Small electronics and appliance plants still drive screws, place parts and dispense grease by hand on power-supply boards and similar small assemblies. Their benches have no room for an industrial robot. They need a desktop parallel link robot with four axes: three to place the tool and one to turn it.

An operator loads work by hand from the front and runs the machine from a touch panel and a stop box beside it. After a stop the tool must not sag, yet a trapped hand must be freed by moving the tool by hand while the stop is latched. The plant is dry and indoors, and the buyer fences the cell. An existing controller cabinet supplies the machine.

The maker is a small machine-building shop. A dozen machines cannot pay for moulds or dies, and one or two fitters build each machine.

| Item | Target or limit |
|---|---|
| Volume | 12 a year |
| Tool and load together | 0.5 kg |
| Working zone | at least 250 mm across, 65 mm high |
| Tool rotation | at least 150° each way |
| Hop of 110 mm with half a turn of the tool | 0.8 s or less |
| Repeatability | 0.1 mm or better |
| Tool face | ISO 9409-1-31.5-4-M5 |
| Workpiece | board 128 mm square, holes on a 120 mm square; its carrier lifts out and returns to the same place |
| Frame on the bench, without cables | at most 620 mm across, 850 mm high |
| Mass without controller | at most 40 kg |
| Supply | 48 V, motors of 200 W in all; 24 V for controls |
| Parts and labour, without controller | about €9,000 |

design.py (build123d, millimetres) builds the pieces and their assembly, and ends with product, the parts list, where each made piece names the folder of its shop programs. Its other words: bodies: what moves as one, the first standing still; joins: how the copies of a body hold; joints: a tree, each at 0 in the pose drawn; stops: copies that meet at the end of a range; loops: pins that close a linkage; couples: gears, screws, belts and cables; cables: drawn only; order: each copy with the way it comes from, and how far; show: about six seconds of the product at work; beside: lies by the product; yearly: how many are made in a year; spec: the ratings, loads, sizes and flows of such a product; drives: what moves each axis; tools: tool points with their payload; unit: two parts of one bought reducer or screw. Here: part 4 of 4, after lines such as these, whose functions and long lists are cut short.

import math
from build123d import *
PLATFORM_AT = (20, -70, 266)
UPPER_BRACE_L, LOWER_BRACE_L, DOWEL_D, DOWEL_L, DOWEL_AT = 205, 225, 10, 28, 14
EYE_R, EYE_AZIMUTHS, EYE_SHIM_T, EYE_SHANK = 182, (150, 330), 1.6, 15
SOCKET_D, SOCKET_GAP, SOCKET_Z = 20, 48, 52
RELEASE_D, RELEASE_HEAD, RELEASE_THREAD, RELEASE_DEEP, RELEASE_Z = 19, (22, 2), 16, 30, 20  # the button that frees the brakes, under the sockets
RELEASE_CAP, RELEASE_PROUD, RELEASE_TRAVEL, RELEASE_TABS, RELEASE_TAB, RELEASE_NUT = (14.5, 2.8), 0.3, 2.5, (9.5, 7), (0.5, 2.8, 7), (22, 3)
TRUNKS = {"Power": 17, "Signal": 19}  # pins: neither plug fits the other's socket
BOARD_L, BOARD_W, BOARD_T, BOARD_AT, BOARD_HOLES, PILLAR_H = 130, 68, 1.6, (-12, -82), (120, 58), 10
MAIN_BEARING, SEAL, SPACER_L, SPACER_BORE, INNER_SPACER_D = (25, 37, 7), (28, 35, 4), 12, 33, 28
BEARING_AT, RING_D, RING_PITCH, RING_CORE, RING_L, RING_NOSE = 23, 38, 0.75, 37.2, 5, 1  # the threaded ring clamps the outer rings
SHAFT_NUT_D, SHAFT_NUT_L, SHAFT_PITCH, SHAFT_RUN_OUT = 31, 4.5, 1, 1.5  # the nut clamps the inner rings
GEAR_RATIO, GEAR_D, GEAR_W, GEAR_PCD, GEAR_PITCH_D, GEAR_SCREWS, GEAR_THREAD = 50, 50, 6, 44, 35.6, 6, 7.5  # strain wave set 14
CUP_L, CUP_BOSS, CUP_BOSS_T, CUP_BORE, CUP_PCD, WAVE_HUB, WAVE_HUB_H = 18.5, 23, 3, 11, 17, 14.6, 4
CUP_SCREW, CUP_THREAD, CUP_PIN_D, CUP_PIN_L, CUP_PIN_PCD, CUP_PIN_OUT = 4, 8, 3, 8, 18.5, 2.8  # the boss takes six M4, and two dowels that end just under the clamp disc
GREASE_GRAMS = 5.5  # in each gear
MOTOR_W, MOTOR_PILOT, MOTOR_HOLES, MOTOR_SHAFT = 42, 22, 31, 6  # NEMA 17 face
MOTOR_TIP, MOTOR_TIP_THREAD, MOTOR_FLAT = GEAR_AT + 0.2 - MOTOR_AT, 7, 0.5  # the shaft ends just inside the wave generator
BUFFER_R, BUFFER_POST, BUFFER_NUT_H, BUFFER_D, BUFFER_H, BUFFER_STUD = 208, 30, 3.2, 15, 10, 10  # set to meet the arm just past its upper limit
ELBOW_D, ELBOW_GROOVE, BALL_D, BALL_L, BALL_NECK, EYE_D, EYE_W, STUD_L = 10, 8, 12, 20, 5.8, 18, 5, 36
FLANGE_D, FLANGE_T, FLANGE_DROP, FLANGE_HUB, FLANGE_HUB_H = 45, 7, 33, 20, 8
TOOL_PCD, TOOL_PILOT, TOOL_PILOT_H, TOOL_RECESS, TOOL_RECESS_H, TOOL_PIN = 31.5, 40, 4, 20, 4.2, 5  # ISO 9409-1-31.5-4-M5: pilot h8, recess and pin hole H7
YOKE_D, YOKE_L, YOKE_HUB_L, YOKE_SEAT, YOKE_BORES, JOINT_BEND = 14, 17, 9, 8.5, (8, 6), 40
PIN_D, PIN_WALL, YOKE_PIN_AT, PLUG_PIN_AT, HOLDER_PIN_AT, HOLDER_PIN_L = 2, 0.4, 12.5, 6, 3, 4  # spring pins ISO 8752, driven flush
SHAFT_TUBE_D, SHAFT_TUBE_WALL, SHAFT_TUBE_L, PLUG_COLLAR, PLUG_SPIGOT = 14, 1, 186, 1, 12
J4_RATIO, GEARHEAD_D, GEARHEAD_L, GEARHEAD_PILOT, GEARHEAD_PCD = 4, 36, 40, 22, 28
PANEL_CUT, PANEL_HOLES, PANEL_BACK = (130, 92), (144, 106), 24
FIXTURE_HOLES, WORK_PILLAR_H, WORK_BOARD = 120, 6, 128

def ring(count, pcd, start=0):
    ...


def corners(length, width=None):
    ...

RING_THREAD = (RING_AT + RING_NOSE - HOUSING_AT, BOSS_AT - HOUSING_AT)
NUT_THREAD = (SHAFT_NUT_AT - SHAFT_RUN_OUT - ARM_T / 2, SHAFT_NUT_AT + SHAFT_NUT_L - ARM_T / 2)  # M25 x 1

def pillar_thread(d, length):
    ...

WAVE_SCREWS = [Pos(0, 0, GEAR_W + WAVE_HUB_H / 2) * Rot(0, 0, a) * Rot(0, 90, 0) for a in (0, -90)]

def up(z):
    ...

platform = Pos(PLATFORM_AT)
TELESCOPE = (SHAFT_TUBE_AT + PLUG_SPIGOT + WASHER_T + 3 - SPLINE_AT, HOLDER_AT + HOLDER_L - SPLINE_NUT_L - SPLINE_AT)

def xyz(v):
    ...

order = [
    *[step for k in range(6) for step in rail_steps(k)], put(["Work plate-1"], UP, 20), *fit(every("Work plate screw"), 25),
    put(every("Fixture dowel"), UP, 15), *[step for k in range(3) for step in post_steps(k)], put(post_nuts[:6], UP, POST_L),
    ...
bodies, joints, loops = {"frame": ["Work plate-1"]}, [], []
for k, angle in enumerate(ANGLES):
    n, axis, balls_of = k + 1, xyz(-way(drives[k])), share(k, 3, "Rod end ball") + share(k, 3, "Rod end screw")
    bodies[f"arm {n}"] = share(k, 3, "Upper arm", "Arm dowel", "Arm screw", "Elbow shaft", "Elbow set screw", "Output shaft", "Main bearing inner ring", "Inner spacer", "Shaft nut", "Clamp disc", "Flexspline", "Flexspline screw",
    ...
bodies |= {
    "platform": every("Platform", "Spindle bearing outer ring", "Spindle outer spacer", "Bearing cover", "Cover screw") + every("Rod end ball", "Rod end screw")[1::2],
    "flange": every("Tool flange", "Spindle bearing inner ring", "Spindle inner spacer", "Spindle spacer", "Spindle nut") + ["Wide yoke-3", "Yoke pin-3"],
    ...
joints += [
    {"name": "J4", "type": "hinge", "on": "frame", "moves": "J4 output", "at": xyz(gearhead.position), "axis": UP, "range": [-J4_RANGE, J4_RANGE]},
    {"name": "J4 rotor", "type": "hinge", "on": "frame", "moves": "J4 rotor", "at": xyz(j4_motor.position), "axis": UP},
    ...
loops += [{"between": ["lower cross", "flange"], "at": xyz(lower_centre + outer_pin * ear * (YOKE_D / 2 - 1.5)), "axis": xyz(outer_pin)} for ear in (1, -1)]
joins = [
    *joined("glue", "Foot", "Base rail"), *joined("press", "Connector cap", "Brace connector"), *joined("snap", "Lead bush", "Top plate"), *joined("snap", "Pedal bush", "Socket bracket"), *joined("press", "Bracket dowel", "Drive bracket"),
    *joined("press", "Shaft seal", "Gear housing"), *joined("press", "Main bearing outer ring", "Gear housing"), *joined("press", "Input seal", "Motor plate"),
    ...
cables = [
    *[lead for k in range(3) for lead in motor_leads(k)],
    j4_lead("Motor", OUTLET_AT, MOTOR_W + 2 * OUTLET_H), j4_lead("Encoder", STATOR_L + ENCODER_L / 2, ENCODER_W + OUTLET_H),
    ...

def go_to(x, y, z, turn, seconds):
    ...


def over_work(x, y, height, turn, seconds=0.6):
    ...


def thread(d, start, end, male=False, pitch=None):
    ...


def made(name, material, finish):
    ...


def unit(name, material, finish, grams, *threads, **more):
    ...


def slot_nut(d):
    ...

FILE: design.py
def pillar(d, length, stud, grams):
    return unit(f"male-female hexagon standoff M{d} x {length} + {stud}, brass, nickel-plated", "brass", "nickel", grams,
                thread(d, (0, 0, 0), (0, 0, -stud), True), thread(d, (0, 0, length), (0, 0, length - pillar_thread(d, length))))


def spring_pin(length, grams):
    return unit(f"slotted spring pin ISO 8752 {PIN_D} x {length}", "spring steel", "blackened steel", grams, flexible=True)


def fine_thread(d, pitch, span, male):
    return thread(d, (0, 0, span[0]), (0, 0, span[1]), male, pitch)


FINE_THREADS = {"Gear housing": fine_thread(RING_D, RING_PITCH, RING_THREAD, False), "Retaining ring": fine_thread(RING_D, RING_PITCH, (RING_NOSE, RING_L), True),
                "Output shaft": fine_thread(MAIN_BEARING[0], SHAFT_PITCH, NUT_THREAD, True), "Shaft nut": fine_thread(MAIN_BEARING[0], SHAFT_PITCH, (0, SHAFT_NUT_L), False)}
PROFILE_ALLOY, PLATE_ALLOY, STAINLESS, SHEET_STEEL = "aluminium 6063-T6", "aluminium 6061-T6", "stainless steel 303", "steel DC01"
ANODISED, DARK_GREY = "aluminium", "#4d4c53 paint"
SERVO = "servo motor 42 mm, 48 V, 50 W, 0.16 N m, 3000 rpm, with 24 V brake and 17 bit absolute encoder; shaft hardened and ground"
J4_SERVO = "servo motor 42 mm, 48 V, 50 W, with 17 bit absolute encoder and planetary gearbox 4 to 1, 0.58 N m"
GEAR = f"strain wave reducer, cup component set 14, 50 to 1, 5.4 N m, wave generator with Oldham coupling, boss for 6 x M4 and 2 dowels; with {GREASE_GRAMS} g of strain wave grease"
BEARING_C3 = "deep groove ball bearing 6805-2RS C3, 25 x 37 x 7"
RELEASE = "panel push button 19 mm, momentary, flush, two poles, 5 A"
ROD_END = "high-misalignment rod end M5, bore 4, 36 deg, lined"
SPLINE = "ball spline 6 x 300 with long flanged nut, light preload, 3.6 N m running, 5.2 N m static; ends tapped and cross-drilled by its maker"
JOINT = "universal joint 14 x 34, 40 deg, 2 N m; hubs bored 6 or 8 and cross-drilled in line with the ears"
PANEL, STOP, BUFFER = "touch panel 5.7 inch, 24 V 6 W", "emergency stop box, 29 mm head, 2 NC, with gland", "rubber stop buffer 15 x 10, 70 Shore A, one stud M4"
WASHER = "large washer ISO7093 M3, 9 x 0.8, zinc steel"
BOARD_PLUGS = {"Motor": ("Micro-Fit 6 way 5 A", "black plastic"), "Encoder": ("XH 6 way 3 A", "white plastic"),
               "Power": ("Micro-Fit 16 way 5 A", "black plastic"), "Signal": ("Micro-Fit 14 way 5 A", "black plastic"), "Release": ("VH 4 way 10 A", "white plastic")}

STANDARD = {
    "ISO4762 M3x6": ["Spline nut screw", "Stop screw", "Rotor end screw"], "ISO4762 M3x8": ["Motor screw"], "ISO4762 M3x16": ["Gearhead screw"], "ISO4762 M3x20": ["Adapter screw"],
    "ISO4762 M4x10": ["Socket bracket screw", "Earth screw"], "ISO4762 M4x12": ["Flexspline screw"], "ISO4762 M4x16": ["Motor plate screw"], "ISO4762 M4x20": ["Arm screw"], "ISO4762 M4x30": ["Rod end screw"],
    "ISO4762 M5x16": ["J4 mount screw"], "ISO4762 M5x20": ["Housing screw"], "ISO4762 M6x16": ["Gusset screw", "Bracket screw"], "ISO4762 M6x25": ["Gusset base screw", "Connector screw"],
    "ISO4762 M6x35": ["Connector base screw"], "ISO7380 M3x5": ["Work screw"], "ISO7380 M3x6": ["Tie screw", "Board screw"], "ISO7380 M3x8": ["Panel screw", "Cover screw"], "ISO7380 M6x25": ["Brace screw"],
    "ISO10642 M6x16": ["Work plate screw"], "ISO10642 M6x20": ["Top plate screw"], "ISO4026 M3x4": ["Wave generator screw"],
    "ISO4026 M4x5": ["Elbow set screw"], "ISO4032 M4": ["Buffer nut"], "ISO4035 M5": ["Rod lock nut"], "ISO4035 M10x0.75": ["Spindle nut"], "ISO2338 3x10": ["Arm dowel"], "ISO2338 4x16": ["Bracket dowel"],
    "ISO2338 4x12": ["Fixture dowel"], "ISO2338 5x16": ["Post dowel"], "ISO7089 M8": ["Eye shim"],
    "BEARING 6900": ["Spindle bearing outer ring", "Spindle bearing inner ring"]}
MADE = {
    (PROFILE_ALLOY, ANODISED): ["Base rail", "Post", "Top beam", "Upper brace", "Lower brace", "Work fixture", "Rod tube"],
    (PLATE_ALLOY, ANODISED): ["Work plate", "Top plate", "Drive bracket", "Gear housing", "Gear adapter", "Motor plate", "Upper arm", "Tie strip", "Platform",
                              "Bearing cover", "Spline holder", "J4 mount", "Tie spacer"],
    ("steel C45", "bright steel"): ["Bearing spacer", "Inner spacer", "Retaining ring", "Shaft nut", "Spindle outer spacer", "Spindle inner spacer", "Spindle spacer"],
    (PLATE_ALLOY, "grey steel"): ["Rod insert"],
    (STAINLESS, "stainless steel"): ["Output shaft", "Clamp disc", "Elbow shaft", "Tool flange", "Tube plug", "Tie pin"],
    (PROFILE_ALLOY, "black"): ["Shaft tube"], ("aluminium 5052-H32", DARK_GREY): ["Guard plate"],
    (SHEET_STEEL, DARK_GREY): ["Hood foot", "Hood front", "Hood back", "Hood roof", "Socket bracket"], (SHEET_STEEL, "#25252b paint"): ["Panel stand"], ("FR4", "green"): ["Junction board"]}
motor_threads = [thread(3, (x, y, 0), (x, y, 7)) for x, y in corners(MOTOR_HOLES)]

pieces = {
    **{name: made(name, *stuff) for stuff, names in MADE.items() for name in names},
    **{name: {"bought": size, **({"finish": "zinc steel"} if size.startswith("ISO") else {})} for size, names in STANDARD.items() for name in names},
    "Guard screw": {"bought": "ISO7380 M4x12", "finish": "blackened steel"}, "Hood screw": {"bought": "ISO10642 M3x10", "finish": "blackened steel"}, "Foot": {"bought": "FOOT 20x3"},
    "Rail nut": slot_nut(6), "Post nut": slot_nut(6), "Beam nut": slot_nut(6), "Guard nut": slot_nut(4),
    "Cross dowel": unit("cross dowel barrel nut M6, 10 x 28, steel", "mild steel", "zinc steel", 14, thread(6, (0, 0, -DOWEL_D / 2), (0, 0, DOWEL_D / 2))),
    "Gusset": unit("corner bracket 50 x 50 x 25 for 30 series profile, two holes 6.6", PROFILE_ALLOY, ANODISED, 52),
    "Brace connector": unit("45 degree profile connector, 30 series, two holes 6.6", PROFILE_ALLOY, ANODISED, 45),
    "Connector cap": unit("cover cap for 45 degree profile connector, 30 series", "PA6", "#1d1d22 plastic", 2),
    "Guard spacer": unit("spacer washer 4.3 x 12 x 3, aluminium", "aluminium", "black", 1),
    "Lifting eye": unit("eye bolt JIS B1168 M8, 80 kg", "mild steel", "zinc steel", 32, thread(8, (0, 0, 0), (0, 0, -EYE_SHANK), True)),
    "Lead bush": unit("slit cable grommet for a 20 mm hole, 12 mm panel, two leads, NBR", "rubber NBR", "black rubber", 5),
    "Shaft seal": unit("rotary shaft seal 28 x 35 x 4, NBR", "rubber NBR", "black rubber", 3),
    "Input seal": unit("rotary shaft seal 8 x 24 x 7, type A, NBR", "rubber NBR", "black rubber", 5),
    "Main bearing outer ring": unit(BEARING_C3, "bearing steel", "bright steel", 14), "Main bearing inner ring": unit(BEARING_C3, "bearing steel", "bright steel", 8),
    "Flexspline dowel": unit(f"hardened dowel pin {CUP_PIN_D} m6 x {CUP_PIN_L}, steel, ISO 8734", "hardened steel, 60 HRC", "ground steel", 0.44),
    "Tie bush": unit("flanged plain bush 3 x 4.5 x 5, flange 7.5, plastic with solid lubricant", "PA6", "dark grey plastic", 0.09),
    "Yoke pin": spring_pin(YOKE_D, 0.21), "Plug pin": spring_pin(SHAFT_TUBE_D, 0.21), "Holder pin": spring_pin(HOLDER_PIN_L, 0.06),
    "Circular spline": unit(GEAR, "cast iron", "grey steel", 45), "Flexspline": unit(GEAR, "alloy steel", "bright steel", 18),
    "Wave generator": unit(GEAR, "bearing steel", "bright steel", 20), "Oldham disc": unit(GEAR, "alloy steel", "grey steel", 2),
    "Wave generator hub": unit(GEAR, "alloy steel", "bright steel", 5, *[thread(3, (seat * up(WAVE_HUB / 2)).position, (seat * up(MOTOR_SHAFT / 2)).position) for seat in WAVE_SCREWS]),
    "Motor stator": unit(SERVO, "steel", "black paint", 240, *motor_threads), "Motor rotor": unit(SERVO, "steel", "bright steel", 110, thread(3, (0, 0, MOTOR_TIP), (0, 0, MOTOR_TIP + MOTOR_TIP_THREAD))),
    "Motor brake": unit(SERVO, "aluminium", ANODISED, 210), "Motor encoder": unit(SERVO, "PBT", "#e9a426 plastic", 40),
    "J4 stator": unit(J4_SERVO, "steel", "black paint", 240), "J4 rotor": unit(J4_SERVO, "steel", "bright steel", 85), "J4 encoder": unit(J4_SERVO, "PBT", "#e9a426 plastic", 40),
    "Gearhead case": unit(J4_SERVO, "steel", "grey steel", 170, *[thread(3, (x, y, 0), (x, y, 8)) for x, y in ring(4, GEARHEAD_PCD, 45)]),
    "Gearhead output": unit(J4_SERVO, "steel", "bright steel", 70),
    "Buffer post": pillar(4, BUFFER_POST, 8, 10), "Board pillar": pillar(3, PILLAR_H, 6, 2), "Work pillar": pillar(3, WORK_PILLAR_H, 6, 1.5),
    "Buffer plate": unit(BUFFER, "mild steel", "zinc steel", 3, thread(4, (0, 0, 0), (0, 0, -BUFFER_STUD), True)), "Buffer rubber": unit(BUFFER, "rubber NR", "black rubber", 2),
    "Rod end eye": unit(ROD_END, "stainless steel", "bright steel", 9, thread(5, (0, 0, STUD_L), (0, 0, EYE_D / 2 + 3), True)), "Rod end ball": unit(ROD_END, "bearing steel", "chrome", 6),
    "Wide yoke": unit(JOINT, "stainless steel", "bright steel", 10), "Narrow yoke": unit(JOINT, "stainless steel", "bright steel", 10), "Joint cross": unit(JOINT, "bearing steel", "bright steel", 3),
    "Spline shaft": unit(SPLINE, "bearing steel", "chrome", 63, thread(3, (0, 0, 0), (0, 0, 8))), "Spline nut": unit(SPLINE, "bearing steel", "blackened steel", 38),
    "Stop washer": unit(WASHER, "mild steel", "zinc steel", 0.35), "Rotor end washer": unit(WASHER, "mild steel", "zinc steel", 0.35),
    **{f"{kind} header": unit(f"{name} board header, keyed", "PA6 V0", colour, 2) for kind, (name, colour) in BOARD_PLUGS.items()},
    **{f"{kind} lead plug": unit(f"{name} crimp plug, keyed", "PA6 V0", colour, 2) for kind, (name, colour) in BOARD_PLUGS.items()},
    **{f"{kind} trunk socket": unit(f"circular connector M23, {pins} pins, panel socket, 125 V 7 A", "brass", "nickel", 45,
                                    thread(SOCKET_D, (0, 0, 0), (0, 0, -14), True, 1.5), thread(23, (0, 0, 16), (0, 0, 3), True, 1)) for kind, pins in TRUNKS.items()},
    "Trunk socket nut": unit("panel nut M20 x 1.5, brass", "brass", "nickel", 6, thread(SOCKET_D, (0, 0, 0), (0, 0, 4), pitch=1.5)),
    **{f"{kind} trunk plug": unit(f"circular cable plug M23, {pins} pins, 125 V 7 A", "brass", "nickel", 80, thread(23, (0, 0, 6), (0, 0, 16), pitch=1)) for kind, pins in TRUNKS.items()},
    "Power controller plug": unit(f"circular cable plug 27 mm, {TRUNKS['Power']} pins, 125 V 7 A", "brass", "nickel", 80),
    "Signal controller plug": unit("D-sub 25 plug with metal hood, 125 V 5 A", "zinc", "nickel", 80), "Panel controller plug": unit("D-sub 9 plug with metal hood, 125 V 5 A", "zinc", "nickel", 45),
    "Small controller plug": unit("circular cable plug 18 mm, 4 pins, 60 V 3 A", "brass", "nickel", 25),
    "Release switch": unit(RELEASE, "stainless steel 304", "stainless steel", 22, thread(RELEASE_D, (0, 0, 0), (0, 0, -RELEASE_THREAD), True, 1)),
    "Release button": unit(RELEASE, "stainless steel 304", "stainless steel", 3.6),
    "Release switch nut": unit(RELEASE, "brass", "nickel", 4, thread(RELEASE_D, (0, 0, 0), (0, 0, RELEASE_NUT[1]), pitch=1)),
    "Pedal bush": unit("strain relief bush for a 5 mm lead in a 12.7 mm hole", "PA6", "black plastic", 1),
    "Release pedal": unit("foot switch with guard, momentary, two poles, 5 A, 3 m lead", "PA6", "#e8c83a plastic", 800),
    "Earth tag": unit("crimp ring terminal M4, 1.5 mm2", "copper", "tin", 1),
    "Panel case": unit(PANEL, "PC-ABS", "#cfd0d4 plastic", 520, *[thread(3, (x, y, 0), (x, y, 8)) for x, y in corners(*PANEL_HOLES)]), "Panel screen": unit(PANEL, "glass", "#8f86c4 plastic", 60),
    "Stop box": unit(STOP, "PC", "#cfcdc8 plastic", 90), "Stop gland seal": unit(STOP, "rubber NBR", "black rubber", 0.7),
    "Stop collar": unit(STOP, "PC", "#e8c83a plastic", 3), "Stop button": unit(STOP, "PC", "#c8281e plastic", 30),
    **{name: unit(f"workpiece: {what}", material, colour, grams, prop=True) for name, what, material, colour, grams in (
        ("Work board", "power supply board 128 x 128", "FR4", "#1d5a3a plastic", 55), ("Work capacitor", "capacitor 11 x 20", "aluminium", "#25306e plastic", 3),
        ("Work choke", "ring choke 26 x 16", "copper", "white plastic", 25), ("Work film capacitor", "film capacitor", "PP", "#1f6e68 plastic", 6), ("Work relay", "relay case", "PBT", "black plastic", 8),
        ("Work connector", "header", "PA6", "white plastic", 3), ("Work transformer", "taped core", "ferrite", "#c03a24 plastic", 30))},
}

product = {
    "name": "Desktop four-axis delta robot",
    "yearly": 12,
    "pieces": pieces,
    "bodies": bodies,
    "joins": joins,
    "joints": joints,
    "loops": loops,
    "stops": [{"joint": "telescope", "at": round(TELESCOPE[0], 5), "between": ["Tube plug-1", "Stop screw-1"]}, {"joint": "telescope", "at": round(TELESCOPE[1], 5), "between": ["Spline nut-1", "Stop washer-1"]}],
    "couples": [*[{"follows": f"J{n} rotor", "drive": f"J{n}", "ratio": -GEAR_RATIO, "between": [f"Wave generator-{n}", f"Flexspline-{n}"], "unit": True} for n in (1, 2, 3)],
                {"follows": "J4 rotor", "drive": "J4", "ratio": J4_RATIO, "between": ["J4 rotor-1", "Gearhead output-1"], "unit": True}],
    # J1 to J3: 0.16 N m, less 0.01 for the input seal, x 50 x 75 % is 5.6 N m, over the gear's rated 5.4. At three times the current the drag of seal and grease counts
    # for less (80 %, 18.8 N m), and the controller holds the drive to the gear's repeated peak.
    # J4: 0.16 N m x 4 x 90 %. Its peak is 1.8 N m behind a joint bent 19 degrees: half of the spline's running rating, and 300 N on each side of a spring pin that shears at 1400
    "drives": [*[{"joint": f"J{n}", "by": [f"Motor stator-{n}", f"Motor rotor-{n}"], "rated": 5.4, "peak": 18, "speed": 360, "brake": True} for n in (1, 2, 3)],
               {"joint": "J4", "by": ["J4 stator-1", "J4 rotor-1"], "rated": 0.55, "peak": 1.7, "speed": 720}],
    "tools": [{"on": "Tool flange-1", "at": xyz((platform * up(-FLANGE_DROP)).position), "payload_kg": 0.5}],
    "cables": cables,
    "order": order,
    "show": [over_work(-55, -55, 60, 0), over_work(-55, -55, 28, 180), over_work(55, -55, 60, 0), over_work(55, -55, 28, -180), over_work(55, 55, 60, 0), over_work(55, 55, 28, 180),
             over_work(-55, 55, 60, 0), over_work(-55, 55, 28, -180), go_to(-55, 55, 255, 0, 0.7), go_to(*PLATFORM_AT, 0, 0.7)],
    "beside": ["Stop box-1", "Release pedal-1"],  # the touch panel and the controller's plugs stand loose on the bench too, at the ends of their cables
    "spec": {"grams": 33000, "volts": 48, "watts": 200, "mates": [["Tool flange-1", f"PCD {TOOL_PCD}"]]},
}
